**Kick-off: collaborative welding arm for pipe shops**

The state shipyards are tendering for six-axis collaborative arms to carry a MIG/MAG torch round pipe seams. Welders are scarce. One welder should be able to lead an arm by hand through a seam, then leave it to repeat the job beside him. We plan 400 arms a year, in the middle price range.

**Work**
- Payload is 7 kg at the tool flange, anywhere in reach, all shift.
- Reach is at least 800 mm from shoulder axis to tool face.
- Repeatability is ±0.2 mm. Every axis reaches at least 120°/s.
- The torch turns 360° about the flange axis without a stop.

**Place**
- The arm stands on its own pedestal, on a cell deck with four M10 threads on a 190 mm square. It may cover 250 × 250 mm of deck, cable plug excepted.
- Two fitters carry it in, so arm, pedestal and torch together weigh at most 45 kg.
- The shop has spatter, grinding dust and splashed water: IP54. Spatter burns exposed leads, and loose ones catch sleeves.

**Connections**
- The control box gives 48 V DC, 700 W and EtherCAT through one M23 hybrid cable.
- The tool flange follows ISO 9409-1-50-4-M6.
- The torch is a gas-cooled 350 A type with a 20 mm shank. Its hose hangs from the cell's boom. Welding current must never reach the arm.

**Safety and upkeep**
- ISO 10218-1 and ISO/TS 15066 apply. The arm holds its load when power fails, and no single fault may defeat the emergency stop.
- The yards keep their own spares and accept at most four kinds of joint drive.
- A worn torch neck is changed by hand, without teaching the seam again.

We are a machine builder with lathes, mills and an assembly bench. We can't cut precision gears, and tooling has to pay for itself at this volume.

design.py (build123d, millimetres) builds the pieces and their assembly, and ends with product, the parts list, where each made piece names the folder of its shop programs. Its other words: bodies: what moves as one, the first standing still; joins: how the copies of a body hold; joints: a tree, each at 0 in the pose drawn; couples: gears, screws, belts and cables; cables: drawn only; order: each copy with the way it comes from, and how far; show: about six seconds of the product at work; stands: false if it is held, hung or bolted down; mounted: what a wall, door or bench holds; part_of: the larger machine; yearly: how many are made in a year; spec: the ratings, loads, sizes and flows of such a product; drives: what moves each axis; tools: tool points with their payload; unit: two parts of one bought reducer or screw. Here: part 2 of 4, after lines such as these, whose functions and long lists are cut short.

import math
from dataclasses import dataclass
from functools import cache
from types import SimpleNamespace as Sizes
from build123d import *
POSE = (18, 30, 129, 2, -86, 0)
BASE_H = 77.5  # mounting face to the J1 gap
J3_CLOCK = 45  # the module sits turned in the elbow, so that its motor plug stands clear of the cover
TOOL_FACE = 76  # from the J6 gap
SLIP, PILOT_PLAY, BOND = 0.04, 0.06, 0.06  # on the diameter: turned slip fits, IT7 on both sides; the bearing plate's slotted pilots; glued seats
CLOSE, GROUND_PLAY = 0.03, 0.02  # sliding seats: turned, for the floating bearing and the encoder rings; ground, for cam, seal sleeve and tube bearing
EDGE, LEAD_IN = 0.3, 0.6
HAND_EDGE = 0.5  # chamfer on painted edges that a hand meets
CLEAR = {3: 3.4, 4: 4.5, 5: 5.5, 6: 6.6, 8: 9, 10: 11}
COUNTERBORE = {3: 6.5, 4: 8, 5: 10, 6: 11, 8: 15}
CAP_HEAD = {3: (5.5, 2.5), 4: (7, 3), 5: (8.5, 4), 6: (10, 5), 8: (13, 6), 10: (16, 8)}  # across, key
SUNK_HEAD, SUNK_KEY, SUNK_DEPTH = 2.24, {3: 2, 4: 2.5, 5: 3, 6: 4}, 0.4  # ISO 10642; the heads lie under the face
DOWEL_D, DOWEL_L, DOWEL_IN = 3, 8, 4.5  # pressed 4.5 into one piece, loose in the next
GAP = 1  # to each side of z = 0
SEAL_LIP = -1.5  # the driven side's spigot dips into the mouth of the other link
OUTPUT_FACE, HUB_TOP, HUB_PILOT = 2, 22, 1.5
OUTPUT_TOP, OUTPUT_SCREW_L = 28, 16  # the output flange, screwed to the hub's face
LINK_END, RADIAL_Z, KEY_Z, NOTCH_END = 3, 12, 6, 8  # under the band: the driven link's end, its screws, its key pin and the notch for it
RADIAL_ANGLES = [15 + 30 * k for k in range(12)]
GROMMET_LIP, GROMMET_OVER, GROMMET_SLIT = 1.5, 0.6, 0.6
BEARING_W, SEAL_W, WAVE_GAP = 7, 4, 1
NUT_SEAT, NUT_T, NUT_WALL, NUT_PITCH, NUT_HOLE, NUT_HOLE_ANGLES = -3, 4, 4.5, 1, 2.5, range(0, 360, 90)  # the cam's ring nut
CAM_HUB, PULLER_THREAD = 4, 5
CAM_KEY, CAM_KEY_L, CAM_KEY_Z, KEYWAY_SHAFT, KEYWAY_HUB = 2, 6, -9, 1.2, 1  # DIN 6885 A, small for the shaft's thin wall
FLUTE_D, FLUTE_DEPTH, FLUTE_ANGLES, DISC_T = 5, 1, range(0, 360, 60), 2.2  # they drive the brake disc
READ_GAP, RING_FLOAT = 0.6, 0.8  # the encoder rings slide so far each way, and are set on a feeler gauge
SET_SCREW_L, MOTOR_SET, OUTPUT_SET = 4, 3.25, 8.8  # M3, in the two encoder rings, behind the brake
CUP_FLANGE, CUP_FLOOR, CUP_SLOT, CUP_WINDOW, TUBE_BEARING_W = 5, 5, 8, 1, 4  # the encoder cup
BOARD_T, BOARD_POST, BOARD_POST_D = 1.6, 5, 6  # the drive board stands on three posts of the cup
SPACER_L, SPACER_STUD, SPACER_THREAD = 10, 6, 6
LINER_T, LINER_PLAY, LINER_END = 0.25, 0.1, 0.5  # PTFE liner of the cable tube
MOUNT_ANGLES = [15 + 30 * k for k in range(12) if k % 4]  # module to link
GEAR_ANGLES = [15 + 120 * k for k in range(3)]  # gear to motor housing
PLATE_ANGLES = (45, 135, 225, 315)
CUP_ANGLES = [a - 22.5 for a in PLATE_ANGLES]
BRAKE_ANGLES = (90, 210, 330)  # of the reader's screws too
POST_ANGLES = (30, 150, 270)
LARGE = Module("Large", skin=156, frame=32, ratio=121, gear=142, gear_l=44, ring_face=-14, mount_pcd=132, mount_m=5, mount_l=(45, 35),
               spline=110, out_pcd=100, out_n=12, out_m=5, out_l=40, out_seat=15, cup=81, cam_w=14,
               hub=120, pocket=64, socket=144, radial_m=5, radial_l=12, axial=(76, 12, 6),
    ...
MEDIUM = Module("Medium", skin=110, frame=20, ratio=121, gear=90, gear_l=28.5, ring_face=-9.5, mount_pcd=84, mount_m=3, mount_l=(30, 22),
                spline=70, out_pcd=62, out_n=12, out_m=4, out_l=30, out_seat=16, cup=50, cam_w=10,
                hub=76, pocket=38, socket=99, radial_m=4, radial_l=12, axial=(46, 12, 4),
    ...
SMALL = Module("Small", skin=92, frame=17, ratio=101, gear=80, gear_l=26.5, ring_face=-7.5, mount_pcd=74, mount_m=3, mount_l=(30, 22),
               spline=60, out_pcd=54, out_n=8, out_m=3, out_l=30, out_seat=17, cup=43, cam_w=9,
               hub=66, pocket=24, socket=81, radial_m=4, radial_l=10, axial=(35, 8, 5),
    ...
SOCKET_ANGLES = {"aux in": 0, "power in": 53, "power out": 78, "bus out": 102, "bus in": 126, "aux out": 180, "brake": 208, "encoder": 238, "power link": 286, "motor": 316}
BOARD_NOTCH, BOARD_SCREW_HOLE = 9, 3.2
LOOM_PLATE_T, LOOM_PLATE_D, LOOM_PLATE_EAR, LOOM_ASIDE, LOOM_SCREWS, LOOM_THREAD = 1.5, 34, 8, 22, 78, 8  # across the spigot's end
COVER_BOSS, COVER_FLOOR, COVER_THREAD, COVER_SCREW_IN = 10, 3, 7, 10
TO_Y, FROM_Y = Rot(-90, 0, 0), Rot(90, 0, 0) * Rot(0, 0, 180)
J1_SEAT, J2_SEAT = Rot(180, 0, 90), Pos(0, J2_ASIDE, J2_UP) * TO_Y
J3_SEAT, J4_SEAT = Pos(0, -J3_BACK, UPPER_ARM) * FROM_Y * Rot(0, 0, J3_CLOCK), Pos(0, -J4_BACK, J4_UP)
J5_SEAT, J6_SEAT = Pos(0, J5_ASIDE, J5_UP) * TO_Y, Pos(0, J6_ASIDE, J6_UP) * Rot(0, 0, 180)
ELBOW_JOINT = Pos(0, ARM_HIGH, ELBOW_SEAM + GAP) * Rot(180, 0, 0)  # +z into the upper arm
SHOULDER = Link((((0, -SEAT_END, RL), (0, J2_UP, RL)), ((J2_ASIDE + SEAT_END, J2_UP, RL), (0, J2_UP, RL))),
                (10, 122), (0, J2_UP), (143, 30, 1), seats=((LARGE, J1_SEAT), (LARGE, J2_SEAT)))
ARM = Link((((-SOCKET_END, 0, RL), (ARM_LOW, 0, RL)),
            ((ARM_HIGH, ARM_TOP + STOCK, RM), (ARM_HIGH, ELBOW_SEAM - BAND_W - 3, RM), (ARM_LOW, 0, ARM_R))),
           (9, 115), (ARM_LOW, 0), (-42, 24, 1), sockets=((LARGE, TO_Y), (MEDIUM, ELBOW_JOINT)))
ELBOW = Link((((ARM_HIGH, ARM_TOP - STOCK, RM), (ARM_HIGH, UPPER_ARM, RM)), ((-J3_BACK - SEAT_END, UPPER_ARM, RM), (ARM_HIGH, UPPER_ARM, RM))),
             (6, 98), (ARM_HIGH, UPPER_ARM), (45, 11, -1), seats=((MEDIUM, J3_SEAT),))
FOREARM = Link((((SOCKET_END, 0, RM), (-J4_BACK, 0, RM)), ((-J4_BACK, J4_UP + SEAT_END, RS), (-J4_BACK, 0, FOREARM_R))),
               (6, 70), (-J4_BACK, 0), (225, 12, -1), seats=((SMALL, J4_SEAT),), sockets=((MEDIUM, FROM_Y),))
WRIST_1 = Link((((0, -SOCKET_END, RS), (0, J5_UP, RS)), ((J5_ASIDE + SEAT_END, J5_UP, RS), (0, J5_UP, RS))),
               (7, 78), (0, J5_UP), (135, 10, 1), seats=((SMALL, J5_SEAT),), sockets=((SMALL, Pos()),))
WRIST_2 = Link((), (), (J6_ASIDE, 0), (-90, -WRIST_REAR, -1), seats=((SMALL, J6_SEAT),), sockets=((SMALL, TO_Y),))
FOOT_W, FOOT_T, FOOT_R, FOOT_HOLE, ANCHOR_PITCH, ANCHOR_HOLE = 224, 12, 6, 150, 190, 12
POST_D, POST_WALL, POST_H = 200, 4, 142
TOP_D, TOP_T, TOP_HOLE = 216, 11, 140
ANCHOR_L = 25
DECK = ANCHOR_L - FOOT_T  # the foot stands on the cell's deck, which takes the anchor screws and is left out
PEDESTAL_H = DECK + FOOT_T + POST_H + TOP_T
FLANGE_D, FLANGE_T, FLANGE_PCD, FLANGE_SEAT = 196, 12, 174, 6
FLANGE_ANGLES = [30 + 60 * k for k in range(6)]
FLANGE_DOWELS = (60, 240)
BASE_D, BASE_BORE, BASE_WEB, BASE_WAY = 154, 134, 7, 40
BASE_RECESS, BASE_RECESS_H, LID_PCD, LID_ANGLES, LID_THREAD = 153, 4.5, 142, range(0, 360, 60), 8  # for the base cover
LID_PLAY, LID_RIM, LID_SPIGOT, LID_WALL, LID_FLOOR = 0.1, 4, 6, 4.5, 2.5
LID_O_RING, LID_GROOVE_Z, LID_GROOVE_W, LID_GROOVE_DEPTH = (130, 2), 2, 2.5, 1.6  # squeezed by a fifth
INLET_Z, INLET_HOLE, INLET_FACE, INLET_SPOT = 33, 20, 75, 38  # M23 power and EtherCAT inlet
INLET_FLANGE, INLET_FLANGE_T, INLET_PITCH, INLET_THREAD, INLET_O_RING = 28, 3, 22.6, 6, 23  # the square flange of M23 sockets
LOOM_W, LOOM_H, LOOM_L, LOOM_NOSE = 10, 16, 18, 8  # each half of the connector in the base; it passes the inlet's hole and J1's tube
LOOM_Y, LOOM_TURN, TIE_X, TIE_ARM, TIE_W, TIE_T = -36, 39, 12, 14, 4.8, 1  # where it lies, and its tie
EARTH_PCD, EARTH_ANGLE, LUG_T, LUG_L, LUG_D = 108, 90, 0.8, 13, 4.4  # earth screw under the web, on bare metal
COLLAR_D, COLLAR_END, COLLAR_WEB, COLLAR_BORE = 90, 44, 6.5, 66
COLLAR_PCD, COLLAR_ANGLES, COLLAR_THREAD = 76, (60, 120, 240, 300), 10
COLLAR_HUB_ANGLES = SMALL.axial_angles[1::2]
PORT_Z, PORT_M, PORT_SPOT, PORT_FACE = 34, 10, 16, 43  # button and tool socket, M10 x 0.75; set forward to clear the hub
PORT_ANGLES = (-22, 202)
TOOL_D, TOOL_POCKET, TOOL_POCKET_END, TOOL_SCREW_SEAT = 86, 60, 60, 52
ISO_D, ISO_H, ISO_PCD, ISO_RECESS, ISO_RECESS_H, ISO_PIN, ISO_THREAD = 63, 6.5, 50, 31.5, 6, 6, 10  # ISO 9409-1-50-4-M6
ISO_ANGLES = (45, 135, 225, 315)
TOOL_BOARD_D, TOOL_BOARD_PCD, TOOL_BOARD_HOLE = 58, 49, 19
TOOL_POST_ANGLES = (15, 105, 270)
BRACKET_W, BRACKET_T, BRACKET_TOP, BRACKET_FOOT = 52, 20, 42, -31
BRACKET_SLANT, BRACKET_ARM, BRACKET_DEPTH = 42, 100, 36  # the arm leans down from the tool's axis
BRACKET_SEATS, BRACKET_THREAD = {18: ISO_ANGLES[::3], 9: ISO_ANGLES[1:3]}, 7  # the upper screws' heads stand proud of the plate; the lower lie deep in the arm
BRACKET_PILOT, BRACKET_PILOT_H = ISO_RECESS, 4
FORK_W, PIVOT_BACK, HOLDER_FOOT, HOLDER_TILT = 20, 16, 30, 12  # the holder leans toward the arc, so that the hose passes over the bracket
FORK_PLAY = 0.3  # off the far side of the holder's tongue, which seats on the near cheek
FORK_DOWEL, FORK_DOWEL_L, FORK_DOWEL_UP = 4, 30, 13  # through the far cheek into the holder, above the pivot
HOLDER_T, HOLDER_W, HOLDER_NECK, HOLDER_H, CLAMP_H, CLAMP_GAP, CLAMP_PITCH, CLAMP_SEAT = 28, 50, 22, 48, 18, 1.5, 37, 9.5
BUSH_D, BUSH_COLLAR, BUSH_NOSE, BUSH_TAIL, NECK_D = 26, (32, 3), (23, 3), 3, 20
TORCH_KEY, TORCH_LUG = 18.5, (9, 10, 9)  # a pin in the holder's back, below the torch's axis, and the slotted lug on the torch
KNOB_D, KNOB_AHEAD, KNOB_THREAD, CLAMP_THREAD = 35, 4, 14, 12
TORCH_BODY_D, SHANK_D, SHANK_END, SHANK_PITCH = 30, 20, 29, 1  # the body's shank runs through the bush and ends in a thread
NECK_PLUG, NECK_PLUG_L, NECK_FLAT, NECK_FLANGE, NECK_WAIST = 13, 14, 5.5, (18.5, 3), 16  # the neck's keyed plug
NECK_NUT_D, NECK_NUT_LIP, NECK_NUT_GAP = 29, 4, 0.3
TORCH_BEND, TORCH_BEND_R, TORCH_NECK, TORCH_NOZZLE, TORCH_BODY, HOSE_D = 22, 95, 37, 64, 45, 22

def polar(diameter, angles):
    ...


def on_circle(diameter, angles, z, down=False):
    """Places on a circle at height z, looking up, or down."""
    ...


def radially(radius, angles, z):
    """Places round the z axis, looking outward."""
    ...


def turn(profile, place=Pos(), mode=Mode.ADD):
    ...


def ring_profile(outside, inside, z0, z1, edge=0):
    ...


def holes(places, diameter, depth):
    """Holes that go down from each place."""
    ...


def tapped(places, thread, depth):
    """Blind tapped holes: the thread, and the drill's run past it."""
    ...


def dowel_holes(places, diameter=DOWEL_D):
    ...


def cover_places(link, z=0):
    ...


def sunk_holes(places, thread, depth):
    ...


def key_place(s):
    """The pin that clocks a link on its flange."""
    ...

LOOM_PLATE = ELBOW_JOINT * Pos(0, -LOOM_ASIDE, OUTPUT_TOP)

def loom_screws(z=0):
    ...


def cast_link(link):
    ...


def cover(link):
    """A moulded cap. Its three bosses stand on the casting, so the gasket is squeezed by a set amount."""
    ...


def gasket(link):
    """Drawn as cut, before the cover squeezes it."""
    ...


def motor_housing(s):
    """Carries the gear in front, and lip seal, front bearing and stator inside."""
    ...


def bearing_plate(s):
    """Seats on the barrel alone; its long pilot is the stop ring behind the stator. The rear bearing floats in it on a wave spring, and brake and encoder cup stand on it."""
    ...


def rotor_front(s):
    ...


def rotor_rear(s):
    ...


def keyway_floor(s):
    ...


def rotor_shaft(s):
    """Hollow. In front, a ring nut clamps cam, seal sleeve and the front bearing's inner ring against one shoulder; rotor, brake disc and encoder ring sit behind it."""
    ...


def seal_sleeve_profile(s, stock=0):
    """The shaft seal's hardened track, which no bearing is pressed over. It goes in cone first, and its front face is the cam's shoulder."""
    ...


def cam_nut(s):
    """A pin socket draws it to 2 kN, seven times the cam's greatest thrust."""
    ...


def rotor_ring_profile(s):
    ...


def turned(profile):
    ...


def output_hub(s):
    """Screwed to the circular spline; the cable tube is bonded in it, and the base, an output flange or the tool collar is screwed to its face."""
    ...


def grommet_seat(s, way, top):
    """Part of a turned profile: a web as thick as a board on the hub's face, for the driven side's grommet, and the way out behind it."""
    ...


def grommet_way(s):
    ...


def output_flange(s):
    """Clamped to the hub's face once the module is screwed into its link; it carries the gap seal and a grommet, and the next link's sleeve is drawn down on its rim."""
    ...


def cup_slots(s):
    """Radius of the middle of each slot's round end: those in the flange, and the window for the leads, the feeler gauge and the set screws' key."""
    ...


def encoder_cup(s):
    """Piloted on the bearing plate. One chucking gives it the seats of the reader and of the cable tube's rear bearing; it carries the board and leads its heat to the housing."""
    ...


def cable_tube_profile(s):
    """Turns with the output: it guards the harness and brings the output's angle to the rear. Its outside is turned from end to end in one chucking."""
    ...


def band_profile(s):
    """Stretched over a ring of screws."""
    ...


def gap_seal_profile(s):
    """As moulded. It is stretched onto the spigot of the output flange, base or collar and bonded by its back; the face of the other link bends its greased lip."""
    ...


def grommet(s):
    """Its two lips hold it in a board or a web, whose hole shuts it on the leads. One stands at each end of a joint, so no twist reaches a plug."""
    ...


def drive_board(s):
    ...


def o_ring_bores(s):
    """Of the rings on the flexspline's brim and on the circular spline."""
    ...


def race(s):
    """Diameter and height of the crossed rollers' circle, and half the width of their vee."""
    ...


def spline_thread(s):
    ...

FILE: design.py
def roller_inner(s):
    """The inner ring, drawn with its cage of rollers."""
    d, z, v = race(s)
    with BuildPart() as ring:
        turn([(s.cup + 3, s.ring_face), (d, s.ring_face), (d, z + v), (d + 2 * v - 0.1, z), (d, z - v), (d, s.brim + 3.5), (s.cup + 3, s.brim + 3.5)])
        holes(on_circle(s.out_pcd, s.out_angles, s.ring_face), s.out_m, spline_thread(s))
    return ring.part


def circular_spline(s):
    groove = o_ring_bores(s)[1]
    with BuildPart() as ring:
        turn([(s.cup + 0.2, OUTPUT_FACE), (groove, OUTPUT_FACE), (groove, OUTPUT_FACE - 0.8), (groove + 2.8, OUTPUT_FACE - 0.8), (groove + 2.8, OUTPUT_FACE),
              (s.spline - SLIP, OUTPUT_FACE, 0.5), (s.spline - SLIP, s.ring_face), (s.cup + 0.2, s.ring_face)])
        holes(on_circle(s.out_pcd, s.out_angles, OUTPUT_FACE), CLEAR[s.out_m], s.gear_l)
    return ring.part


def puller_holes(s):
    return on_circle(s.journal + 5.5, (90, 270), NUT_SEAT)


def wave_generator(s):
    """The cam with its flexible ball bearing, drawn round. It slides onto the shaft's key, and has two M3 threads to draw it off."""
    rim = s.cup - 1.4
    with BuildPart() as cam:
        turn([(s.journal, NUT_SEAT, EDGE), (rim * 0.74, NUT_SEAT), (rim * 0.74, 0), (rim, 0, EDGE), (rim, -s.cam_w, EDGE),
              (s.sleeve + 1, -s.cam_w), (s.sleeve + 1, s.cam_rear), (s.journal, s.cam_rear, EDGE)])
        Box(s.journal / 2 + KEYWAY_HUB, CAM_KEY + GROUND_PLAY, -s.cam_rear, align=(Align.MIN, Align.CENTER, Align.MAX), mode=Mode.SUBTRACT)
        holes(puller_holes(s), 3, PULLER_THREAD)
    return cam.part


def cam_key():
    with BuildPart() as key:
        with BuildSketch():
            SlotOverall(CAM_KEY_L, CAM_KEY)
        extrude(amount=CAM_KEY)
    return key.part


def liner_profile(s):
    """It lies loose between the joint's two grommets, and keeps the twisting leads off the metal."""
    outside = s.tube_bore - LINER_PLAY
    return ring_profile(outside, outside - 2 * LINER_T, s.board_front + GROMMET_LIP + LINER_END, HUB_TOP - GROMMET_LIP - LINER_END)


def stator_slots(s, z):
    """Eighteen slots, for sixteen poles."""
    return [Rot(0, 0, 20 * k) * Pos(s.air_gap / 2 + 1.2, 0, z) for k in range(18)], (s.stator - s.air_gap) / 2 - 4, s.air_gap / 11


def stator_core(s):
    places, depth, width = stator_slots(s, s.stack_rear)
    with BuildPart() as stack:
        turn(ring_profile(s.stator - BOND, s.air_gap, s.stack_rear, s.stack_front, EDGE))
        with Locations(*places):
            Box(depth, width, s.stack, align=(Align.MIN, Align.CENTER, Align.MIN), mode=Mode.SUBTRACT)
    return stack.part


def stator_winding(s):
    places, depth, width = stator_slots(s, s.stack_rear)
    with BuildPart() as winding:
        with Locations(*places):
            Box(depth, width, s.stack, align=(Align.MIN, Align.CENTER, Align.MIN))
        for z in (s.stack_front, s.stack_rear - s.end_turn):
            turn(ring_profile(s.stator - 4, s.air_gap + 1, z, z + s.end_turn, 0.5))
    return winding.part


def rotor(s):
    with BuildPart() as magnets:
        turn(ring_profile(s.air_gap - 1, s.rotor_seat, rotor_rear(s), rotor_front(s), EDGE))
        with Locations(*[Rot(0, 0, 22.5 * k + 11.25) * Pos(s.air_gap / 2 - 2, 0, rotor_rear(s)) for k in range(16)]):
            Box(2, 0.8, s.stack + 2, align=(Align.MIN, Align.CENTER, Align.MIN), mode=Mode.SUBTRACT)
    return magnets.part


def bearing_sizes(s, tube):
    """Bore, outside, width, and the rings' thickness on the diameter: of the cable tube's bearing, or of the rotor's."""
    return (*s.tube_bearing[1:], TUBE_BEARING_W, 2) if tube else (s.journal, s.bearing, BEARING_W, 4)


def bearing_inner(s, tube=False):
    bore, _, width, ring = bearing_sizes(s, tube)
    land, middle = bore + ring - 0.2, width / 2
    return turned([(bore, width, EDGE), (land, width), (land, middle + 0.5), (land + 0.4, middle + 0.5), (land + 0.4, middle - 0.5), (land, middle - 0.5),
                   (land, 0), (bore, 0, EDGE)])


def bearing_outer(s, tube=False):
    bore, outside, width, ring = bearing_sizes(s, tube)
    shield, middle = bore + ring - 0.1, width / 2
    return turned([(shield, width - 0.3), (outside - ring, width - 0.3), (outside - ring, width), (outside, width, EDGE), (outside, 0, EDGE), (outside - ring, 0),
                   (outside - ring, 0.3), (shield, 0.3), (shield, middle - 0.52), (shield + 0.4, middle - 0.52), (shield + 0.4, middle + 0.52), (shield, middle + 0.52)])


def wave_spring(s):
    """Free height 2.2, drawn as fitted."""
    return turned(ring_profile(s.bearing - 0.6, s.bearing - 5, 0, WAVE_GAP))


def lip_seal(outside, shaft):
    return turned([(outside, 0, EDGE), (outside, SEAL_W, EDGE), (outside - 2, SEAL_W), (outside - 2, 1.2), (shaft + 2.4, 1.2), (shaft + 1.6, 3.4), (shaft, 3.2),
                   (shaft, 2.6), (shaft + 1, 0)])


def o_ring(bore, cord=1):
    with BuildPart() as ring:
        Torus((bore + cord) / 2, cord / 2)
    return ring.part


def brake_body(s):
    """From the front: end plate, spacers round the disc's room, armature, coil body."""
    outside, _, pcd, _ = s.brake
    way, z = s.brake_seat + 2, s.plate_rear
    with BuildPart() as brake:
        turn(ring_profile(outside, way, z - 1.5, z))
        turn([(way, z - 4.1), (outside, z - 4.1), (outside, z - 6.1), (outside - 4, z - 6.1), (outside - 4, z - 6.4), (outside, z - 6.4),
              (outside, s.brake_rear, 0.5), (way, s.brake_rear)])
        with Locations(*on_circle(pcd, BRAKE_ANGLES, z - 4.1)):
            Cylinder(s.plate_m / 2 + 1.2, 2.6, align=(Align.CENTER, Align.CENTER, Align.MIN))
        holes(on_circle(pcd, BRAKE_ANGLES, z), CLEAR[s.plate_m], s.brake[1])
    return brake.part


def brake_disc(s):
    """A steel core with six lugs, lined on both faces. Drawn with the brake released."""
    with BuildPart() as disc:
        with BuildSketch(Plane.XY.offset(s.plate_rear - 3.9)):
            Circle(s.brake[2] / 2 - s.plate_m / 2 - 2)
            Circle(s.brake_seat / 2, mode=Mode.SUBTRACT)
            with Locations(*polar(s.flute_pcd, FLUTE_ANGLES)):
                Circle((FLUTE_D - SLIP) / 2)
        extrude(amount=DISC_T)
    return disc.part


def set_screw_places(s):
    """The tips of the set screws in the motor's and the output's encoder ring, both turned to the cup's window."""
    return radially((s.encoder_seat - CLOSE) / 2, [180], s.brake_rear - MOTOR_SET) + radially(s.tube[0] / 2, [180], s.brake_rear - OUTPUT_SET)


def ring_outsides(s):
    return s.brake[2] - 9, s.tube[0] + 8


def motor_encoder_ring(s):
    """A cup that slides on the rotor shaft until it is set; its magnetic track lies round that of the output ring, whose set screw is reached through its skirt."""
    (outside, inner), face = ring_outsides(s), s.reader + READ_GAP
    with BuildPart() as ring:
        turn([(s.encoder_seat, s.brake_rear, EDGE), (s.brake_seat + 1, s.brake_rear), (s.brake_seat + 1, s.brake_rear - 1), (outside, s.brake_rear - 1, EDGE),
              (outside, face), (inner + 1, face), (inner + 1, s.shaft_end), (s.encoder_seat, s.shaft_end)])
        for tip, hole in zip(set_screw_places(s), (3, CLEAR[3])):
            holes([tip * Pos(0, 0, outside)], hole, outside + 1)
    return ring.part


def output_encoder_ring(s):
    """It slides on the cable tube until its reading gap is set, with the encoder cup on; its neck slides in the cup's bearing."""
    outside, face, front = ring_outsides(s)[1], s.reader + READ_GAP, s.shaft_end - 1
    neck, floor = s.tube_bearing[1] - GROUND_PLAY, s.tube_end - RING_FLOAT
    with BuildPart() as ring:
        turn([(s.tube[0] + CLOSE, front, EDGE), (outside, front, EDGE), (outside, face), (neck, face), (neck, s.cup_rear, EDGE), (s.tube_bore, s.cup_rear, 0.5),
              (s.tube_bore, floor), (s.tube[0] + CLOSE, floor)])
        holes([set_screw_places(s)[1] * Pos(0, 0, outside)], 3, outside + 1)
    return ring.part


def encoder_reader(s):
    """Its turned rim centres it in the encoder cup."""
    with BuildPart() as reader:
        turn(ring_profile(s.cup_bore - SLIP, s.tube_bearing[1] + 3, s.cup_floor, s.reader))
        holes(on_circle(s.brake[2], BRAKE_ANGLES, s.reader), BOARD_SCREW_HOLE, BOARD_T)
        with Locations((-cup_slots(s)[1] - 1, 0, s.cup_floor)):  # socket of its lead
            Box(4, 6, 2, align=(Align.CENTER, Align.CENTER, Align.MAX))
    return reader.part


def thermal_pad(s):
    """As cut; the bridge's transistors press 1 into it."""
    with BuildPart() as pad:
        Box(*s.pad[1:], BOARD_POST, align=(Align.CENTER, Align.CENTER, Align.MAX))
    return pad.part


# ================================================================ fasteners
@cache
def cap_screw(thread, length):
    head, key = CAP_HEAD[thread]
    with BuildPart() as screw:
        turn([(0, thread), (head, thread, thread / 12), (head, 0), (thread, 0), (thread, -length, thread * 0.12), (0, -length)])
        with BuildSketch(Plane.XY.offset(thread)):
            RegularPolygon(key / 2, 6, major_radius=False)
        extrude(amount=-0.55 * thread, mode=Mode.SUBTRACT)
    return screw.part


@cache
def sunk_screw(thread, length):
    head = SUNK_HEAD * thread
    with BuildPart() as screw:
        turn([(0, 0), (head, 0), (thread, (thread - head) / 2), (thread, -length, thread / 10), (0, -length)])
        with BuildSketch():
            RegularPolygon(SUNK_KEY[thread] / 2, 6, major_radius=False)
        extrude(amount=-0.4 * thread, mode=Mode.SUBTRACT)
    return screw.part


@cache
def set_screw(thread, length):
    with BuildPart() as screw:
        turn([(0, 0), (thread, 0), (thread, -length, thread * 0.12), (0, -length)])
        with BuildSketch():
            RegularPolygon(thread / 4, 6, major_radius=False)
        extrude(amount=-0.4 * length, mode=Mode.SUBTRACT)
    return screw.part


def make_spacer():
    """Hexagon spacer M3, male and female, standing on z = 0."""
    with BuildPart() as spacer:
        with BuildSketch():
            RegularPolygon(2.5, 6, major_radius=False)
        extrude(amount=SPACER_L)
        turn([(0, 0), (3, 0), (3, -SPACER_STUD, EDGE), (0, -SPACER_STUD)])
        holes([Pos(0, 0, SPACER_L)], 3, SPACER_THREAD)
    return spacer.part


@cache
def dowel(diameter, length):
    return turned([(0, length), (diameter, length, diameter / 10), (diameter, 0, diameter / 10), (0, 0)])


# ================================================================ pedestal and base
def make_pedestal_foot():
    with BuildPart() as foot:
        with BuildSketch():
            RectangleRounded(FOOT_W, FOOT_W, FOOT_R)
            Circle(FOOT_HOLE / 2, mode=Mode.SUBTRACT)
            with GridLocations(ANCHOR_PITCH, ANCHOR_PITCH, 2, 2):
                Circle(ANCHOR_HOLE / 2, mode=Mode.SUBTRACT)
        extrude(amount=FOOT_T)
        chamfer([e for face in foot.faces().filter_by(Plane.XY) for rim in face.wires() if rim.length > FOOT_HOLE for e in rim.edges()], HAND_EDGE)
    return foot.part


def make_pedestal_tube():
    return turned(ring_profile(POST_D, POST_D - 2 * POST_WALL, 0, POST_H))


def make_pedestal_top():
    with BuildPart() as top:
        turn(ring_profile(TOP_D, TOP_HOLE, -TOP_T, 0, HAND_EDGE))
        holes(on_circle(FLANGE_PCD, FLANGE_ANGLES, 0), 8, TOP_T)
        holes(on_circle(FLANGE_PCD, FLANGE_DOWELS, 0), 6, TOP_T)
    return top.part


BASE_CEILING = BASE_H - HUB_TOP - BASE_WEB
INLET_PLACE = radially(INLET_FACE, [0], INLET_Z)[0]
TIE_POST = Pos(TIE_X, LOOM_Y - TIE_ARM, BASE_CEILING) * Rot(180, 0, 0)
LOOM_Z = BASE_CEILING - SPACER_L - TIE_T - LOOM_H / 2


def inlet_screws(z=0):
    return [Pos(x * INLET_PITCH / 2, y * INLET_PITCH / 2, z) for x in (-1, 1) for y in (-1, 1)]


def base_profile():
    s = LARGE
    seat = [(d, BASE_H - z, *edge) for d, z, *edge in grommet_seat(s, BASE_WAY, HUB_TOP + BASE_WEB)]
    return [(s.hub, BASE_H - SEAL_LIP, LEAD_IN), (s.gear - 1, BASE_H - SEAL_LIP, EDGE), (s.gear - 1, BASE_H - GAP), (BASE_D, BASE_H - GAP, EDGE),
            (BASE_D, FLANGE_T + 1.5), (BASE_D + 3, FLANGE_T), (FLANGE_D, FLANGE_T, 1.5), (FLANGE_D, 0, 0.5), (BASE_RECESS, 0, 0.5), (BASE_RECESS, BASE_RECESS_H),
            (BASE_BORE + 1.2, BASE_RECESS_H), (BASE_BORE, BASE_RECESS_H + 1.5), (BASE_BORE, BASE_CEILING, 3), *seat[::-1], (s.hub, BASE_H - HUB_TOP)]


def make_base():
    s, floor = LARGE, BASE_H - HUB_TOP
    with BuildPart() as base:
        turn(base_profile())
        holes(on_circle(FLANGE_PCD, FLANGE_ANGLES, FLANGE_T), COUNTERBORE[8], FLANGE_T - FLANGE_SEAT)
        holes(on_circle(FLANGE_PCD, FLANGE_ANGLES, FLANGE_T), CLEAR[8], FLANGE_T)
        holes(on_circle(FLANGE_PCD, FLANGE_DOWELS, 0, down=True), 6.1, 7)
        holes(on_circle(s.axial[0], s.axial_angles, floor), CLEAR[s.axial[2]], BASE_WEB)
        holes(on_circle(s.hub_dowel, [0], floor), DOWEL_D + 0.1, BASE_WEB)
        holes(on_circle(EARTH_PCD, [EARTH_ANGLE], floor), 4, BASE_WEB)
        holes([TIE_POST], 3, BASE_WEB)
        tapped(on_circle(LID_PCD, LID_ANGLES, BASE_RECESS_H, down=True), 3, LID_THREAD)
        holes([INLET_PLACE * Pos(0, 0, 5)], INLET_SPOT, 5)
        holes([INLET_PLACE], INLET_HOLE, 12)
        tapped([INLET_PLACE * p for p in inlet_screws()], 3, INLET_THREAD)
    return base.part


def base_cover_profile():
    """Its rim bears on z = 0."""
    spigot, rim, pocket = BASE_BORE - LID_PLAY, BASE_RECESS - 4 * LID_PLAY, BASE_BORE - 2 * LID_WALL
    return [(0, LID_FLOOR - LID_RIM), (pocket, LID_FLOOR - LID_RIM), (pocket, LID_SPIGOT, EDGE), (spigot, LID_SPIGOT, 0.5), (spigot, 0), (rim, 0, EDGE),
            (rim, -LID_RIM, EDGE), (0, -LID_RIM)]


def make_base_cover():
    """It shuts the arm from below, with an O-ring in the base's bore; its screws lie outside the seal"""
    with BuildPart() as lid:
        turn(base_cover_profile())
        turn(ring_profile(BASE_BORE, BASE_BORE - 2 * LID_GROOVE_DEPTH, LID_GROOVE_Z, LID_GROOVE_Z + LID_GROOVE_W), mode=Mode.SUBTRACT)
        sunk_holes(on_circle(LID_PCD, LID_ANGLES, -LID_RIM, down=True), 3, LID_RIM)
    return lid.part


def make_inlet():
    """Flanged M23 socket, bearing on z = 0. It goes in wired, without turning, and its four screws clock its key."""
    with BuildPart() as inlet:
        with BuildSketch():
            RectangleRounded(INLET_FLANGE, INLET_FLANGE, 3)
        extrude(amount=INLET_FLANGE_T)
        turn([(0, 6), (19, 6), (19, 18), (23, 18, 0.5), (23, 1), (INLET_HOLE - 0.2, 1), (INLET_HOLE - 0.2, -9, 0.5), (14, -9), (14, -5), (0, -5)])
        turn(ring_profile(INLET_O_RING + 2.8, INLET_O_RING, 0, 0.8), mode=Mode.SUBTRACT)
        holes(inlet_screws(INLET_FLANGE_T), 3.2, INLET_FLANGE_T)
    return inlet.part


def loom_nose(play=0):
    """One corner is cut off, as the connector's key."""
    with BuildSketch(Plane.YZ) as nose:
        Rectangle(LOOM_W - 2 + play, LOOM_H - 2 + play)
        chamfer(nose.vertices().sort_by(Axis((0, 0, 0), (1, 1, 0)))[-1], 2.5)
    return nose.sketch


def make_loom_socket():
    """On the inlet's pigtail"""
    with BuildPart() as socket:
        with BuildSketch(Plane.YZ):
            RectangleRounded(LOOM_W, LOOM_H, 1.5)
        extrude(amount=LOOM_L)
        extrude(loom_nose(0.1), LOOM_NOSE + 0.2, dir=(1, 0, 0), mode=Mode.SUBTRACT)
    return socket.part


def make_loom_plug():
    """On the leads that come down through J1"""
    with BuildPart() as plug:
        with BuildSketch(Plane.YZ):
            RectangleRounded(LOOM_W, LOOM_H, 1.5)
        extrude(amount=-LOOM_L)
        extrude(loom_nose(), LOOM_NOSE, dir=(1, 0, 0))
    return plug.part


def make_loom_tie():
    """Drawn tight round the socket, with its eye toward -y"""
    with BuildPart() as tie:
        with BuildSketch(Plane.YZ):
            RectangleRounded(LOOM_W + 2 * TIE_T, LOOM_H + 2 * TIE_T, 1.5 + TIE_T)
            RectangleRounded(LOOM_W, LOOM_H, 1.5, mode=Mode.SUBTRACT)
        extrude(amount=TIE_W / 2, both=True)
        with BuildSketch(Plane.XY.offset(LOOM_H / 2)):
            Rectangle(TIE_W, TIE_ARM, align=(Align.CENTER, Align.MAX))
            with Locations((0, -TIE_ARM)):
                Circle(4)
                Circle(CLEAR[3] / 2, mode=Mode.SUBTRACT)
        extrude(amount=TIE_T)
    return tie.part


def make_earth_lug():
    """Ring terminal, lying on z = 0 with its barrel along +x."""
    with BuildPart() as lug:
        with BuildSketch():
            Circle(4)
            Rectangle(LUG_L - 5, LUG_D - 1, align=(Align.MIN, Align.CENTER))
            Circle(2.15, mode=Mode.SUBTRACT)
        extrude(amount=LUG_T)
        turn([(0, 6), (LUG_D, 6), (LUG_D, LUG_L), (0, LUG_L)], Pos(0, 0, LUG_D / 2) * Rot(0, 90, 0))
    return lug.part


def make_plug():
    """The controller cable's plug, with its coupling nut and gland."""
    return turned([(0, 6), (18.8, 6), (18.8, 18), (23, 18), (23, 8), (28, 8, 1), (28, 24, 1), (24, 24), (24, 40), (21, 52), (18, 52), (18, 64, 2), (0, 64)])


# ================================================================ tool end
def tool_collar_profile():
    s, web = SMALL, HUB_TOP + COLLAR_WEB
    return [(COLLAR_BORE, COLLAR_END, 0.5), (COLLAR_D, COLLAR_END, 1.5), (COLLAR_D, GAP, 1), (s.gear - 1, GAP), (s.gear - 1, SEAL_LIP, EDGE),
            (s.hub, SEAL_LIP, LEAD_IN), (s.hub, HUB_TOP), *grommet_seat(s, grommet_way(s), web), (COLLAR_BORE, web)]


def make_tool_collar():
    s, web = SMALL, HUB_TOP + COLLAR_WEB
    with BuildPart() as collar:
        turn(tool_collar_profile())
        holes(on_circle(s.axial[0], COLLAR_HUB_ANGLES, web), CLEAR[s.axial[2]], COLLAR_WEB)
        holes(on_circle(s.hub_dowel, [0], web), DOWEL_D + 0.1, COLLAR_WEB)
        holes(on_circle(TOOL_BOARD_PCD, TOOL_POST_ANGLES, web), 3, COLLAR_WEB)
        tapped(on_circle(COLLAR_PCD, COLLAR_ANGLES, COLLAR_END), 4, COLLAR_THREAD)
        dowel_holes(on_circle(COLLAR_PCD, [90], COLLAR_END))
        holes(radially(PORT_FACE + 5, PORT_ANGLES, PORT_Z), PORT_SPOT, 5)
        holes(radially(PORT_FACE, PORT_ANGLES, PORT_Z), PORT_M, PORT_FACE - COLLAR_BORE / 2 + 1)
    return collar.part


def tool_flange_profile():
    shoulder = TOOL_FACE - ISO_H
    return [(0, TOOL_FACE - ISO_RECESS_H), (ISO_RECESS, TOOL_FACE - ISO_RECESS_H), (ISO_RECESS, TOOL_FACE, 0.5), (ISO_D - SLIP, TOOL_FACE, EDGE), (ISO_D - SLIP, shoulder),
            (TOOL_D, shoulder, 1), (TOOL_D, COLLAR_END, 0.5), (COLLAR_BORE - SLIP, COLLAR_END), (COLLAR_BORE - SLIP, COLLAR_END - 2.5, 0.5),
            (TOOL_POCKET, COLLAR_END - 2.5, EDGE), (TOOL_POCKET, TOOL_POCKET_END), (0, TOOL_POCKET_END)]


def make_tool_flange():
    with BuildPart() as flange:
        turn(tool_flange_profile())
        tapped(on_circle(ISO_PCD, ISO_ANGLES, TOOL_FACE), 6, ISO_THREAD)  # ISO 9409-1-50-4-M6
        holes(on_circle(ISO_PCD, [0], TOOL_FACE), ISO_PIN, ISO_PIN + 1)
        holes(on_circle(COLLAR_PCD, COLLAR_ANGLES, TOOL_FACE), COUNTERBORE[4], TOOL_FACE - TOOL_SCREW_SEAT)
        holes(on_circle(COLLAR_PCD, COLLAR_ANGLES, TOOL_SCREW_SEAT), CLEAR[4], TOOL_SCREW_SEAT - COLLAR_END)
        dowel_holes(on_circle(COLLAR_PCD, [90], COLLAR_END, down=True), DOWEL_D + 0.1)
    return flange.part


def make_tool_board():
    with BuildPart() as board:
        with BuildSketch():
            Circle(TOOL_BOARD_D / 2)
            Circle(TOOL_BOARD_HOLE / 2, mode=Mode.SUBTRACT)
            with Locations(*polar(TOOL_BOARD_PCD, TOOL_POST_ANGLES)):
                Circle(BOARD_SCREW_HOLE / 2, mode=Mode.SUBTRACT)
        extrude(amount=BOARD_T)
    return board.part


def make_button():
    """Hand-guiding button, bearing on z = 0."""
    return turned([(0, 11), (9, 11, 1.5), (9, 5), (13, 5, 1), (13, 0), (PORT_M, 0), (PORT_M, -9, 0.5), (6, -9), (6, -11), (0, -11)])


def make_tool_socket():
    with BuildPart() as socket:
        turn([(0, 5), (6, 5), (6, 13), (8, 13, 0.4), (8, 3), (PORT_M, 3), (PORT_M, -9, 0.5), (6, -9), (6, -11), (0, -11)])
        with BuildSketch():
            RegularPolygon(6, 6, major_radius=False)
        extrude(amount=3)
    return socket.part


# ================================================================ torch mount
# The bracket's arm runs along +z of ARM_END, whose origin is the middle of its end; +x is the arm's upper side.
ARM_ROOT = Pos(BRACKET_FOOT, 0, 0) * Rot(0, -BRACKET_SLANT, 0) * Pos(BRACKET_DEPTH / 2, 0, 0)
ARM_END = ARM_ROOT * Pos(0, 0, BRACKET_ARM)
# The holder lies on the fork's slanted floor. Its origin is on the torch's axis, +z toward the nozzle.
FORK = ARM_END * Pos(0, 0, -PIVOT_BACK) * Rot(0, -HOLDER_TILT, 0)
HOLDER = FORK * Pos(HOLDER_H, 0, 0)


def bracket_outline():
    """Seen from the side: (x, z) and the radius of each corner."""
    lower, upper = ((ARM_END * Pos(side * BRACKET_DEPTH / 2, 0, 0)).position for side in (-1, 1))
    crotch = upper.X + (upper.Z - BRACKET_T) * math.tan(math.radians(BRACKET_SLANT))
    return [(BRACKET_FOOT, 0, 3), (BRACKET_TOP, 0, 1), (BRACKET_TOP, BRACKET_T, 3), (crotch, BRACKET_T, 10), (upper.X, upper.Z, 3), (lower.X, lower.Z, 14)]


def bracket_side():
    with BuildSketch() as side:
        Polygon(*[p[:2] for p in bracket_outline()], align=None)
        for x, z, radius in bracket_outline():
            fillet(side.vertices().sort_by_distance((x, z, 0))[0], radius)
    return side.face()


KNOB_PLACE = Pos(-HOLDER_H - HOLDER_FOOT, 0, KNOB_AHEAD) * Rot(0, -90, 0)
HOLDER_PIVOT = Pos(-HOLDER_H, -FORK_W / 2, 0) * Rot(90, 0, 0)
PIVOT = FORK * Pos(0, -BRACKET_W / 2, 0) * Rot(90, 0, 0)
PIVOT_FAR = PIVOT * Pos(0, 0, -BRACKET_W) * Rot(180, 0, 0)
BRACKET_DOWEL, HOLDER_DOWEL = (place * Pos(FORK_DOWEL_UP, 0, 0) for place in (PIVOT_FAR, HOLDER_PIVOT))
HOLDER_KEY = Pos(-TORCH_KEY, 0, -HOLDER_T / 2) * Rot(180, 0, 0)

def make_torch_bracket():
    with BuildPart() as bracket:
        extrude(Plane.XZ * bracket_side(), BRACKET_W / 2, both=True)
        with Locations(FORK * Pos(0, 0, -HOLDER_T / 2)):  # fork for the holder
            Box(1.5 * BRACKET_DEPTH, FORK_W, 2 * HOLDER_T, align=(Align.CENTER, Align.CENTER, Align.MIN), mode=Mode.SUBTRACT)
        holes([PIVOT], CLEAR[8], BRACKET_W)
        holes([PIVOT_FAR], COUNTERBORE[8], BRACKET_W / 2)  # the screw's head bears on the holder and clamps it to the near cheek
        holes([BRACKET_DOWEL], FORK_DOWEL, BRACKET_W / 2)  # the dowel keeps the holder on the fork's floor
        holes(on_circle(ISO_PCD, ISO_ANGLES, BRACKET_T), CLEAR[6], BRACKET_T)  # ISO 9409-1-50-4-M6
        for seat, angles in BRACKET_SEATS.items():
            holes(on_circle(ISO_PCD, angles, seat + 45), COUNTERBORE[6], 45)
        holes(on_circle(ISO_PCD, [0], 0, down=True), ISO_PIN + 0.1, ISO_PIN + 1)
        holes([Rot(180, 0, 0)], BRACKET_PILOT, BRACKET_PILOT_H)
    return bracket.part


def make_pilot_ring():  # centres the bracket in the flange's recess
    return turned(pilot_ring_profile())


def pilot_ring_profile():
    return ring_profile(ISO_RECESS - SLIP, ISO_RECESS - 8, -ISO_RECESS_H, BRACKET_PILOT_H - 0.5, 0.5)


def holder_outline():
    near, far, head, foot = -FORK_W / 2, FORK_W / 2 - FORK_PLAY, HOLDER_W / 2, -HOLDER_H - HOLDER_FOOT
    return [(-CLAMP_GAP / 2, -head, 0), (-CLAMP_GAP / 2, head, 0), (-HOLDER_NECK, head, 3), (-HOLDER_NECK, far, 6), (foot, far, 2), (foot, near, 2),
            (-HOLDER_NECK, near, 6), (-HOLDER_NECK, -head, 3)]


def clamp_outline():
    head = HOLDER_W / 2
    return [(CLAMP_GAP / 2, -head, 0), (CLAMP_H, -head, 4), (CLAMP_H, head, 4), (CLAMP_GAP / 2, head, 0)]


def jaw_face(outline):
    with BuildSketch() as face:
        Polygon(*[p[:2] for p in outline], align=None)
        for x, y, radius in outline:
            if radius:
                fillet(face.vertices().sort_by_distance((x, y, 0))[0], radius)
        Circle(BUSH_D / 2, mode=Mode.SUBTRACT)
    return face.face()


def clamp_places(x):
    return [Pos(x, side * CLAMP_PITCH / 2, 0) * Rot(0, 90, 0) for side in (-1, 1)]


def make_torch_holder():
    with BuildPart() as holder:
        extrude(jaw_face(holder_outline()), HOLDER_T / 2, both=True)
        holes([HOLDER_PIVOT], CLEAR[8], FORK_W)
        holes([HOLDER_DOWEL], FORK_DOWEL + 0.02, FORK_W)
        dowel_holes([HOLDER_KEY])
        tapped(clamp_places(-CLAMP_GAP / 2), 5, CLAMP_THREAD)
        tapped([KNOB_PLACE], 8, KNOB_THREAD)
    return holder.part


def make_torch_clamp():
    with BuildPart() as cap:
        extrude(jaw_face(clamp_outline()), HOLDER_T / 2, both=True)
        holes(clamp_places(CLAMP_H), COUNTERBORE[5], CLAMP_H - CLAMP_SEAT)
        holes(clamp_places(CLAMP_H), CLEAR[5], CLAMP_H)
    return cap.part


def bush_profile():
    (collar, length), front, bore = BUSH_COLLAR, HOLDER_T / 2, SHANK_D + 2 * BOND
    return [(bore, BUSH_END, EDGE), (BUSH_NOSE[0], BUSH_END, EDGE), (BUSH_NOSE[0], front + length), (collar, front + length, 0.5), (collar, front, EDGE), (BUSH_D, front),
            (BUSH_D, TORCH_REAR, 0.5), (bore, TORCH_REAR, 0.5)]


def make_torch_bush():
    """A closed sleeve, bonded on the body's shank: the second barrier between the welding current and the arm. Its collar takes the hose's pull to the jaws."""
    return turned(bush_profile())


TORCH_REAR, BUSH_END = -HOLDER_T / 2 - BUSH_TAIL, HOLDER_T / 2 + BUSH_COLLAR[1] + BUSH_NOSE[1]
NOZZLE = Pos(-TORCH_BEND_R, 0, TORCH_NECK) * Rot(0, -TORCH_BEND, 0) * Pos(TORCH_BEND_R, 0, 0)


def neck_plug(play=0):
    with BuildSketch(Plane.XY.offset(SHANK_END)) as plug:
        Circle((NECK_PLUG - play) / 2)
        with Locations((0, NECK_FLAT - play / 2)):
            Rectangle(NECK_PLUG, NECK_PLUG, align=(Align.CENTER, Align.MIN), mode=Mode.SUBTRACT)
    return plug.sketch


def make_torch_body():
    """The jaws hold it by its shank, and it stays in them when a neck is changed. The slot in its lug takes the holder's pin, which sets its roll."""
    with BuildPart() as body:
        turn([(0, SHANK_END), (SHANK_D, SHANK_END, LEAD_IN), (SHANK_D, TORCH_REAR), (TORCH_BODY_D, TORCH_REAR, 1.5), (TORCH_BODY_D, TORCH_REAR - 22),
              (HOSE_D + 4, TORCH_REAR - TORCH_BODY + 8), (HOSE_D + 2, TORCH_REAR - TORCH_BODY, 1), (0, TORCH_REAR - TORCH_BODY)])
        extrude(neck_plug(), NECK_PLUG_L + 0.5, dir=(0, 0, -1), mode=Mode.SUBTRACT)
        with Locations((-BUSH_D / 2 - 0.3, 0, -HOLDER_T / 2 - 0.3)):
            Box(*TORCH_LUG, align=(Align.MAX, Align.CENTER, Align.MAX))
        with Locations((DOWEL_D - TORCH_KEY, 0, -HOLDER_T / 2)):
            Box(TORCH_LUG[0], DOWEL_D + SLIP, DOWEL_IN, align=(Align.MAX, Align.CENTER, Align.MAX), mode=Mode.SUBTRACT)
    return body.part


def make_torch_neck_nut():
    """Captive on the neck, in an insulating shell. It draws the neck's flange onto the shank's end, which passes current and gas;
    its skirt laps the bush, so it covers all live metal and stops the body from being pulled out."""
    seat, skirt, floor = SHANK_END + NECK_FLANGE[1], BUSH_END - BUSH_NOSE[1] + NECK_NUT_GAP, BUSH_END + NECK_NUT_GAP
    bore, way = BUSH_NOSE[0] + 2 * NECK_NUT_GAP, NECK_WAIST + NECK_NUT_GAP
    with BuildPart() as nut:
        turn([(way, seat + NECK_NUT_LIP), (NECK_NUT_D, seat + NECK_NUT_LIP, 2), (NECK_NUT_D, skirt, 0.5), (bore, skirt), (bore, floor), (SHANK_D, floor), (SHANK_D, seat), (way, seat)])
        holes(on_circle(NECK_NUT_D + 2, range(15, 360, 30), seat + NECK_NUT_LIP), 4, seat + NECK_NUT_LIP - floor)  # flutes for the hand
    return nut.part


def make_torch_neck():
    """Swan neck, with the contact tip and the wire's end."""
    with BuildPart() as neck:
        flange, seat, jacket = NECK_FLANGE[0], SHANK_END + NECK_FLANGE[1], SHANK_END + NECK_FLANGE[1] + NECK_NUT_LIP + NECK_NUT_GAP
        turn([(0, SHANK_END), (flange, SHANK_END), (flange, seat), (NECK_WAIST, seat), (NECK_WAIST, jacket), (NECK_D, jacket), (NECK_D, TORCH_NECK), (0, TORCH_NECK)])
        extrude(neck_plug(SLIP), NECK_PLUG_L, dir=(0, 0, -1))
        revolve(Pos(0, 0, TORCH_NECK) * Face(Wire.make_circle(NECK_D / 2)), Axis((-TORCH_BEND_R, 0, TORCH_NECK), (0, -1, 0)), TORCH_BEND)
        turn([(0, 0), (16, 0), (16, 20), (8, 30), (8, TORCH_NOZZLE - 8), (5, TORCH_NOZZLE - 2), (1.2, TORCH_NOZZLE - 2), (1.2, TORCH_NOZZLE + 12), (0, TORCH_NOZZLE + 12)], NOZZLE)
    return neck.part


def make_torch_nozzle():
    return turned([(16, 0), (24, 0, 1), (24, TORCH_NOZZLE - 20), (19, TORCH_NOZZLE), (16, TORCH_NOZZLE), (20, TORCH_NOZZLE - 20), (20, 20), (16, 20)])


def make_guiding_knob():
    with BuildPart() as knob:
        with Locations((0, 0, KNOB_D / 2 + 1)):
            Sphere(KNOB_D / 2)
        turn([(0, 6), (18, 6), (18, 0), (8, 0), (8, -12, 0.8), (0, -12)])
    return knob.part


def make_pivot_washer():
    return turned(ring_profile(24, 8.4, 0, 2))


def make_pivot_nut():
    with BuildPart() as nut:
        with BuildSketch():
            RegularPolygon(6.5, 6, major_radius=False)
        extrude(amount=6.4)
        with Locations((0, 0, 9.85)):
            Sphere(6.15)
        turn([(0, 6.4), (12.3, 6.4), (12.3, 9.85), (0, 9.85)])
        holes([Rot(180, 0, 0)], 8, 9.6)
    return nut.part


# ================================================================ the made pieces by name
def make_shoulder_housing():
    return cast_link(SHOULDER)


def make_shoulder_cover():
    return cover(SHOULDER)


def make_shoulder_gasket():
    return gasket(SHOULDER)


def make_upper_arm_housing():
    return cast_link(ARM)


def make_upper_arm_cover():
    return cover(ARM)


def make_upper_arm_gasket():
    return gasket(ARM)


def make_elbow_housing():
    return cast_link(ELBOW)


def make_elbow_cover():
    return cover(ELBOW)


def make_elbow_gasket():
    return gasket(ELBOW)


def make_forearm_housing():
    return cast_link(FOREARM)


def make_forearm_cover():
    return cover(FOREARM)


def make_forearm_gasket():
    return gasket(FOREARM)


def make_first_wrist_housing():
    return cast_link(WRIST_1)


def make_first_wrist_cover():
    return cover(WRIST_1)


def make_first_wrist_gasket():
    return gasket(WRIST_1)


def make_second_wrist_housing():
    return cast_link(WRIST_2)


def make_second_wrist_cover():
    return cover(WRIST_2)


def make_second_wrist_gasket():
    return gasket(WRIST_2)


def make_large_motor_housing():
    return motor_housing(LARGE)


def make_large_bearing_plate():
    return bearing_plate(LARGE)


def make_large_rotor_shaft():
    return rotor_shaft(LARGE)


def make_large_seal_sleeve():
    return turned(seal_sleeve_profile(LARGE))


def make_large_cam_nut():
    return cam_nut(LARGE)


def make_large_rotor_ring():
    return turned(rotor_ring_profile(LARGE))


def make_large_output_hub():
    return output_hub(LARGE)


def make_large_cable_tube():
    return turned(cable_tube_profile(LARGE))


def make_large_band():
    return turned(band_profile(LARGE))


def make_large_gap_seal():
    return turned(gap_seal_profile(LARGE))


def make_large_output_flange():
    return output_flange(LARGE)


def make_large_encoder_cup():
    return encoder_cup(LARGE)


def make_large_drive_board():
    return drive_board(LARGE)


def make_large_board_grommet():
    return grommet(LARGE)


def make_medium_motor_housing():
    return motor_housing(MEDIUM)


def make_medium_bearing_plate():
    return bearing_plate(MEDIUM)


def make_medium_rotor_shaft():
    return rotor_shaft(MEDIUM)


def make_medium_seal_sleeve():
    return turned(seal_sleeve_profile(MEDIUM))


def make_medium_cam_nut():
    return cam_nut(MEDIUM)


def make_medium_rotor_ring():
    return turned(rotor_ring_profile(MEDIUM))


def make_medium_output_hub():
    return output_hub(MEDIUM)


def make_medium_cable_tube():
    return turned(cable_tube_profile(MEDIUM))


def make_medium_band():
    return turned(band_profile(MEDIUM))


def make_medium_gap_seal():
    return turned(gap_seal_profile(MEDIUM))


def make_medium_output_flange():
    return output_flange(MEDIUM)


def make_medium_encoder_cup():
    return encoder_cup(MEDIUM)


def make_small_motor_housing():
    return motor_housing(SMALL)


def make_small_bearing_plate():
    return bearing_plate(SMALL)


def make_small_rotor_shaft():
    return rotor_shaft(SMALL)


def make_small_seal_sleeve():
    return turned(seal_sleeve_profile(SMALL))


def make_small_cam_nut():
    return cam_nut(SMALL)


def make_small_rotor_ring():
    return turned(rotor_ring_profile(SMALL))


def make_small_output_hub():
    return output_hub(SMALL)


def make_small_cable_tube():
    return turned(cable_tube_profile(SMALL))


def make_small_band():
    return turned(band_profile(SMALL))


def make_small_gap_seal():
    return turned(gap_seal_profile(SMALL))


def make_small_output_flange():
    return output_flange(SMALL)


def make_small_encoder_cup():
    return encoder_cup(SMALL)


def make_small_drive_board():
    return drive_board(SMALL)


def make_small_board_grommet():
    return grommet(SMALL)


# ================================================================ where everything stands
BODIES = ("base", "shoulder", "upper arm", "forearm", "first wrist", "second wrist", "tool")
MOUNT = Pos(0, 0, PEDESTAL_H)
FRAME_1 = MOUNT * Pos(0, 0, BASE_H) * Rot(0, 0, POSE[0])
FRAME_2 = FRAME_1 * Pos(J2_SEAT.position) * Rot(0, -POSE[1], 0)
FRAME_3 = FRAME_2 * Pos(J3_SEAT.position) * Rot(0, -POSE[2], 0)
FRAME_4 = FRAME_3 * J4_SEAT * Rot(0, 0, POSE[3])
FRAME_5 = FRAME_4 * Pos(J5_SEAT.position) * Rot(0, -POSE[4], 0)
FRAME_6 = FRAME_5 * Pos(J6_SEAT.position) * Rot(0, 0, POSE[5])
LINK_AT = {SHOULDER: FRAME_1, ARM: FRAME_2, ELBOW: FRAME_2, FOREARM: FRAME_3, WRIST_1: FRAME_4, WRIST_2: FRAME_5}
LINK_NAMES = {SHOULDER: ("Shoulder", "shoulder"), ARM: ("Upper arm", "upper arm"), ELBOW: ("Elbow", "upper arm"), FOREARM: ("Forearm", "forearm"),
              WRIST_1: ("First wrist", "first wrist"), WRIST_2: ("Second wrist", "second wrist")}
INLET, LID, LOOM = MOUNT * INLET_PLACE, MOUNT * Pos(0, 0, BASE_RECESS_H), MOUNT * Pos(0, LOOM_Y, LOOM_Z)
FACE = FRAME_6 * Pos(0, 0, TOOL_FACE)
TORCH = FACE * HOLDER
# Each joint: its module's size, the link that holds it and its place there, the link that it drives and the place of its output,
# and the way of its axis
JOINTS = [Sizes(name=f"J{k + 1}", size=size, host=host, fixed=fixed, driven=driven, output=output, axis=axis)
          for k, (size, host, fixed, driven, output, axis) in enumerate((
    (LARGE, "shoulder", FRAME_1 * J1_SEAT, "base", MOUNT * Pos(0, 0, BASE_H) * Rot(180, 0, 0), -1),
    (LARGE, "shoulder", FRAME_1 * J2_SEAT, "upper arm", FRAME_2 * TO_Y, -1),
    (MEDIUM, "upper arm", FRAME_2 * J3_SEAT, "forearm", FRAME_3 * FROM_Y, 1),
    (SMALL, "forearm", FRAME_3 * J4_SEAT, "first wrist", FRAME_4, 1),
    (SMALL, "first wrist", FRAME_4 * J5_SEAT, "second wrist", FRAME_5 * TO_Y, -1),
    (SMALL, "second wrist", FRAME_5 * J6_SEAT, "tool", FRAME_6, 1)))]
PLACES, BODY_OF, PLACE_OF = {}, {}, {}


def place(piece, body, *where):
    """Notes copies of a piece, and gives their names."""
    names = []
    for location in where:
        PLACES.setdefault(piece, []).append(location)
        names.append(f"{piece}-{len(PLACES[piece])}")
        BODY_OF[names[-1]], PLACE_OF[names[-1]] = body, location
    return names


def screws(thread, length, body, frame, places, kind="Screw"):
    return place(f"{kind} M{thread}x{length}", body, *(frame * p for p in places))


def small_dowel(body, hole):
    return place(f"Dowel {DOWEL_D}x{DOWEL_L}", body, hole * Pos(0, 0, -DOWEL_IN))


def copies(piece, shape):
    return [location * shape for location in PLACES[piece]]


def place_socket(s, body, frame):
    """What holds a link's sleeve, and the band over it."""
    return {"key pin": small_dowel(body, frame * key_place(s)), "band": place(f"{s.name} band", body, frame),
            "link screws": screws(s.radial_m, s.radial_l, body, frame, radially(s.radial_seat, RADIAL_ANGLES, RADIAL_Z), "Countersunk screw")}


def place_module(j):
    """The copies of one joint."""
    s, spin, c = j.size, f"{j.name} rotor", {}
    rear_bearing, bearings = s.plate_front - BEARING_W, (Pos(0, 0, s.wall), Pos(0, 0, s.plate_front - BEARING_W))
    tube_bearing = [Pos(0, 0, s.cup_floor - TUBE_BEARING_W)]
    for body, frame, parts in (
            (j.host, j.fixed, {"motor housing": [Pos()], "bearing plate": [Pos()], "stator": [Pos()], "winding": [Pos()], "flexspline": [Pos()],
                               "roller outer ring": [Pos()], "brake": [Pos()], "encoder cup": [Pos()], "encoder reader": [Pos()], "bearing outer ring": bearings,
                               "tube bearing outer ring": tube_bearing,
                               "wave spring": [Pos(0, 0, rear_bearing - WAVE_GAP)], "shaft seal": [Pos(0, 0, s.wall + BEARING_W + 1.5)], "brim O-ring": [Pos(0, 0, s.brim + 0.4)]}),
            (spin, j.fixed, {"rotor shaft": [Pos()], "rotor": [Pos()], "rotor ring": [Pos()], "seal sleeve": [Pos()], "wave generator": [Pos()], "cam nut": [Pos()], "brake disc": [Pos()],
                             "motor encoder ring": [Pos()], "bearing inner ring": bearings}),
            (j.driven, j.output, {"roller inner ring": [Pos()], "circular spline": [Pos()], "output hub": [Pos()], "cable tube": [Pos()], "tube liner": [Pos()],
                                  "nose seal": [Pos(0, 0, OUTPUT_FACE + SEAL_W + 0.3) * Rot(180, 0, 0)], "hub O-ring": [Pos(0, 0, OUTPUT_FACE - 0.4)], "gap seal": [Pos()]}),
            (j.driven, j.fixed, {"output encoder ring": [Pos()], "tube bearing inner ring": tube_bearing})):
        c.update({part: place(f"{s.name} {part}", body, *(frame * p for p in where)) for part, where in parts.items()})
    j.board = j.fixed * Pos(0, 0, s.board_front) * Rot(0, 180, 0)
    size = "Large" if s is LARGE else "Small"
    c["board"] = place(f"{size} drive board", j.host, j.board)
    c["board grommet"] = place(f"{size} board grommet", j.host, j.fixed * Pos(0, 0, s.board_front - BOARD_T / 2))
    j.grip = j.output * Rot(0, 0, {"base": 90, "forearm": J3_CLOCK, "tool": 180}.get(j.driven, 0)) * Pos(0, 0, HUB_TOP + BOARD_T / 2)  # the leads run straight from grommet to grommet at mid-travel
    c["output grommet"] = place(f"{size} board grommet", j.driven, j.grip)
    c["cam key"] = place("Cam key", spin, j.fixed * keyway_floor(s).location)
    c["pad"] = place(f"{size} thermal pad", j.host, j.fixed * Rot(0, 0, SOCKET_ANGLES["motor"]) * Pos(s.pad[0], 0, s.cup_rear))
    c["board screws"] = screws(3, 8, j.host, j.fixed, on_circle(s.board[2], POST_ANGLES, s.board_rear, down=True))
    c["reader screws"] = screws(3, 6, j.host, j.fixed, on_circle(s.brake[2], BRAKE_ANGLES, s.reader))
    c["cup screws"] = screws(3, 10, j.host, j.fixed, on_circle(s.plate_pcd, CUP_ANGLES, s.cup_front - CUP_FLANGE, down=True))
    for part, body, tip in zip(("motor set screw", "output set screw"), (spin, j.driven), set_screw_places(s)):
        c[part] = screws(3, SET_SCREW_L, body, j.fixed, [tip * Pos(0, 0, SET_SCREW_L)], "Set screw")
    c["plate screws"] = screws(s.plate_m, 16, j.host, j.fixed, on_circle(s.plate_pcd, PLATE_ANGLES, s.cup_front, down=True))
    c["brake screws"] = screws(s.plate_m, s.brake_screw_l, j.host, j.fixed, on_circle(s.brake[2], BRAKE_ANGLES, s.brake_rear, down=True))
    c["gear screws"] = screws(s.mount_m, s.mount_l[1], j.host, j.fixed, on_circle(s.mount_pcd, GEAR_ANGLES, s.ring_face))
    c["mount screws"] = screws(s.mount_m, s.mount_l[0], j.host, j.fixed, on_circle(s.mount_pcd, MOUNT_ANGLES, s.ring_face))
    c["hub screws"] = screws(s.out_m, s.out_l, j.driven, j.output, on_circle(s.out_pcd, s.out_angles, s.out_seat))
    c["seat dowel"] = small_dowel(j.host, j.fixed * on_circle(s.mount_pcd, [0], s.seat)[0])
    c["hub dowel"] = small_dowel(j.driven, j.output * on_circle(s.hub_dowel, [0], HUB_TOP)[0])
    if j.driven in ("base", "tool"):
        web, length, angles = (BASE_WEB, 16, s.axial_angles) if j.driven == "base" else (COLLAR_WEB, 14, COLLAR_HUB_ANGLES)
        c["link screws"] = screws(s.axial[2], length, j.driven, j.output, on_circle(s.axial[0], angles, HUB_TOP + web))
    else:
        c["output flange"] = place(f"{s.name} output flange", j.driven, j.output)
        c["flange screws"] = screws(s.axial[2], OUTPUT_SCREW_L, j.driven, j.output, on_circle(s.axial[0], s.axial_angles, OUTPUT_TOP - SUNK_DEPTH), "Countersunk screw")
        c.update(place_socket(s, j.driven, j.output))
    return c


for joint in JOINTS:
    joint.copies = place_module(joint)
J1, J2, J3, J4, J5, J6 = JOINTS
SEAM = FRAME_2 * ELBOW_JOINT
SEAM_COPIES = place_socket(MEDIUM, "upper arm", SEAM)
ARM_GRIP = FRAME_2 * LOOM_PLATE * Pos(0, 0, LOOM_PLATE_T / 2) * Rot(180, 0, 0)
ARM_GROMMET, ARM_PLATE = place("Large board grommet", "upper arm", ARM_GRIP), place("Loom plate", "upper arm", FRAME_2 * LOOM_PLATE)
ARM_PLATE_SCREWS = screws(3, 8, "upper arm", FRAME_2 * LOOM_PLATE, loom_screws(LOOM_PLATE_T))
COVER_SCREWS = {link: screws(3, 8, LINK_NAMES[link][1], LINK_AT[link], cover_places(link, COVER_FLOOR), "Sealing screw") for link in LINK_AT}
ANCHORS = screws(10, ANCHOR_L, "base", Pos(0, 0, DECK), [Pos(x * ANCHOR_PITCH / 2, y * ANCHOR_PITCH / 2, FOOT_T) for x in (-1, 1) for y in (-1, 1)])
FLANGE_SCREWS = screws(8, 16, "base", MOUNT, on_circle(FLANGE_PCD, FLANGE_ANGLES, FLANGE_SEAT))
EARTH = MOUNT * on_circle(EARTH_PCD, [EARTH_ANGLE], BASE_CEILING, down=True)[0]
EARTH_LUG, EARTH_SCREW = place("Earth lug", "base", EARTH), screws(4, 6, "base", EARTH, [Pos(0, 0, LUG_T)])
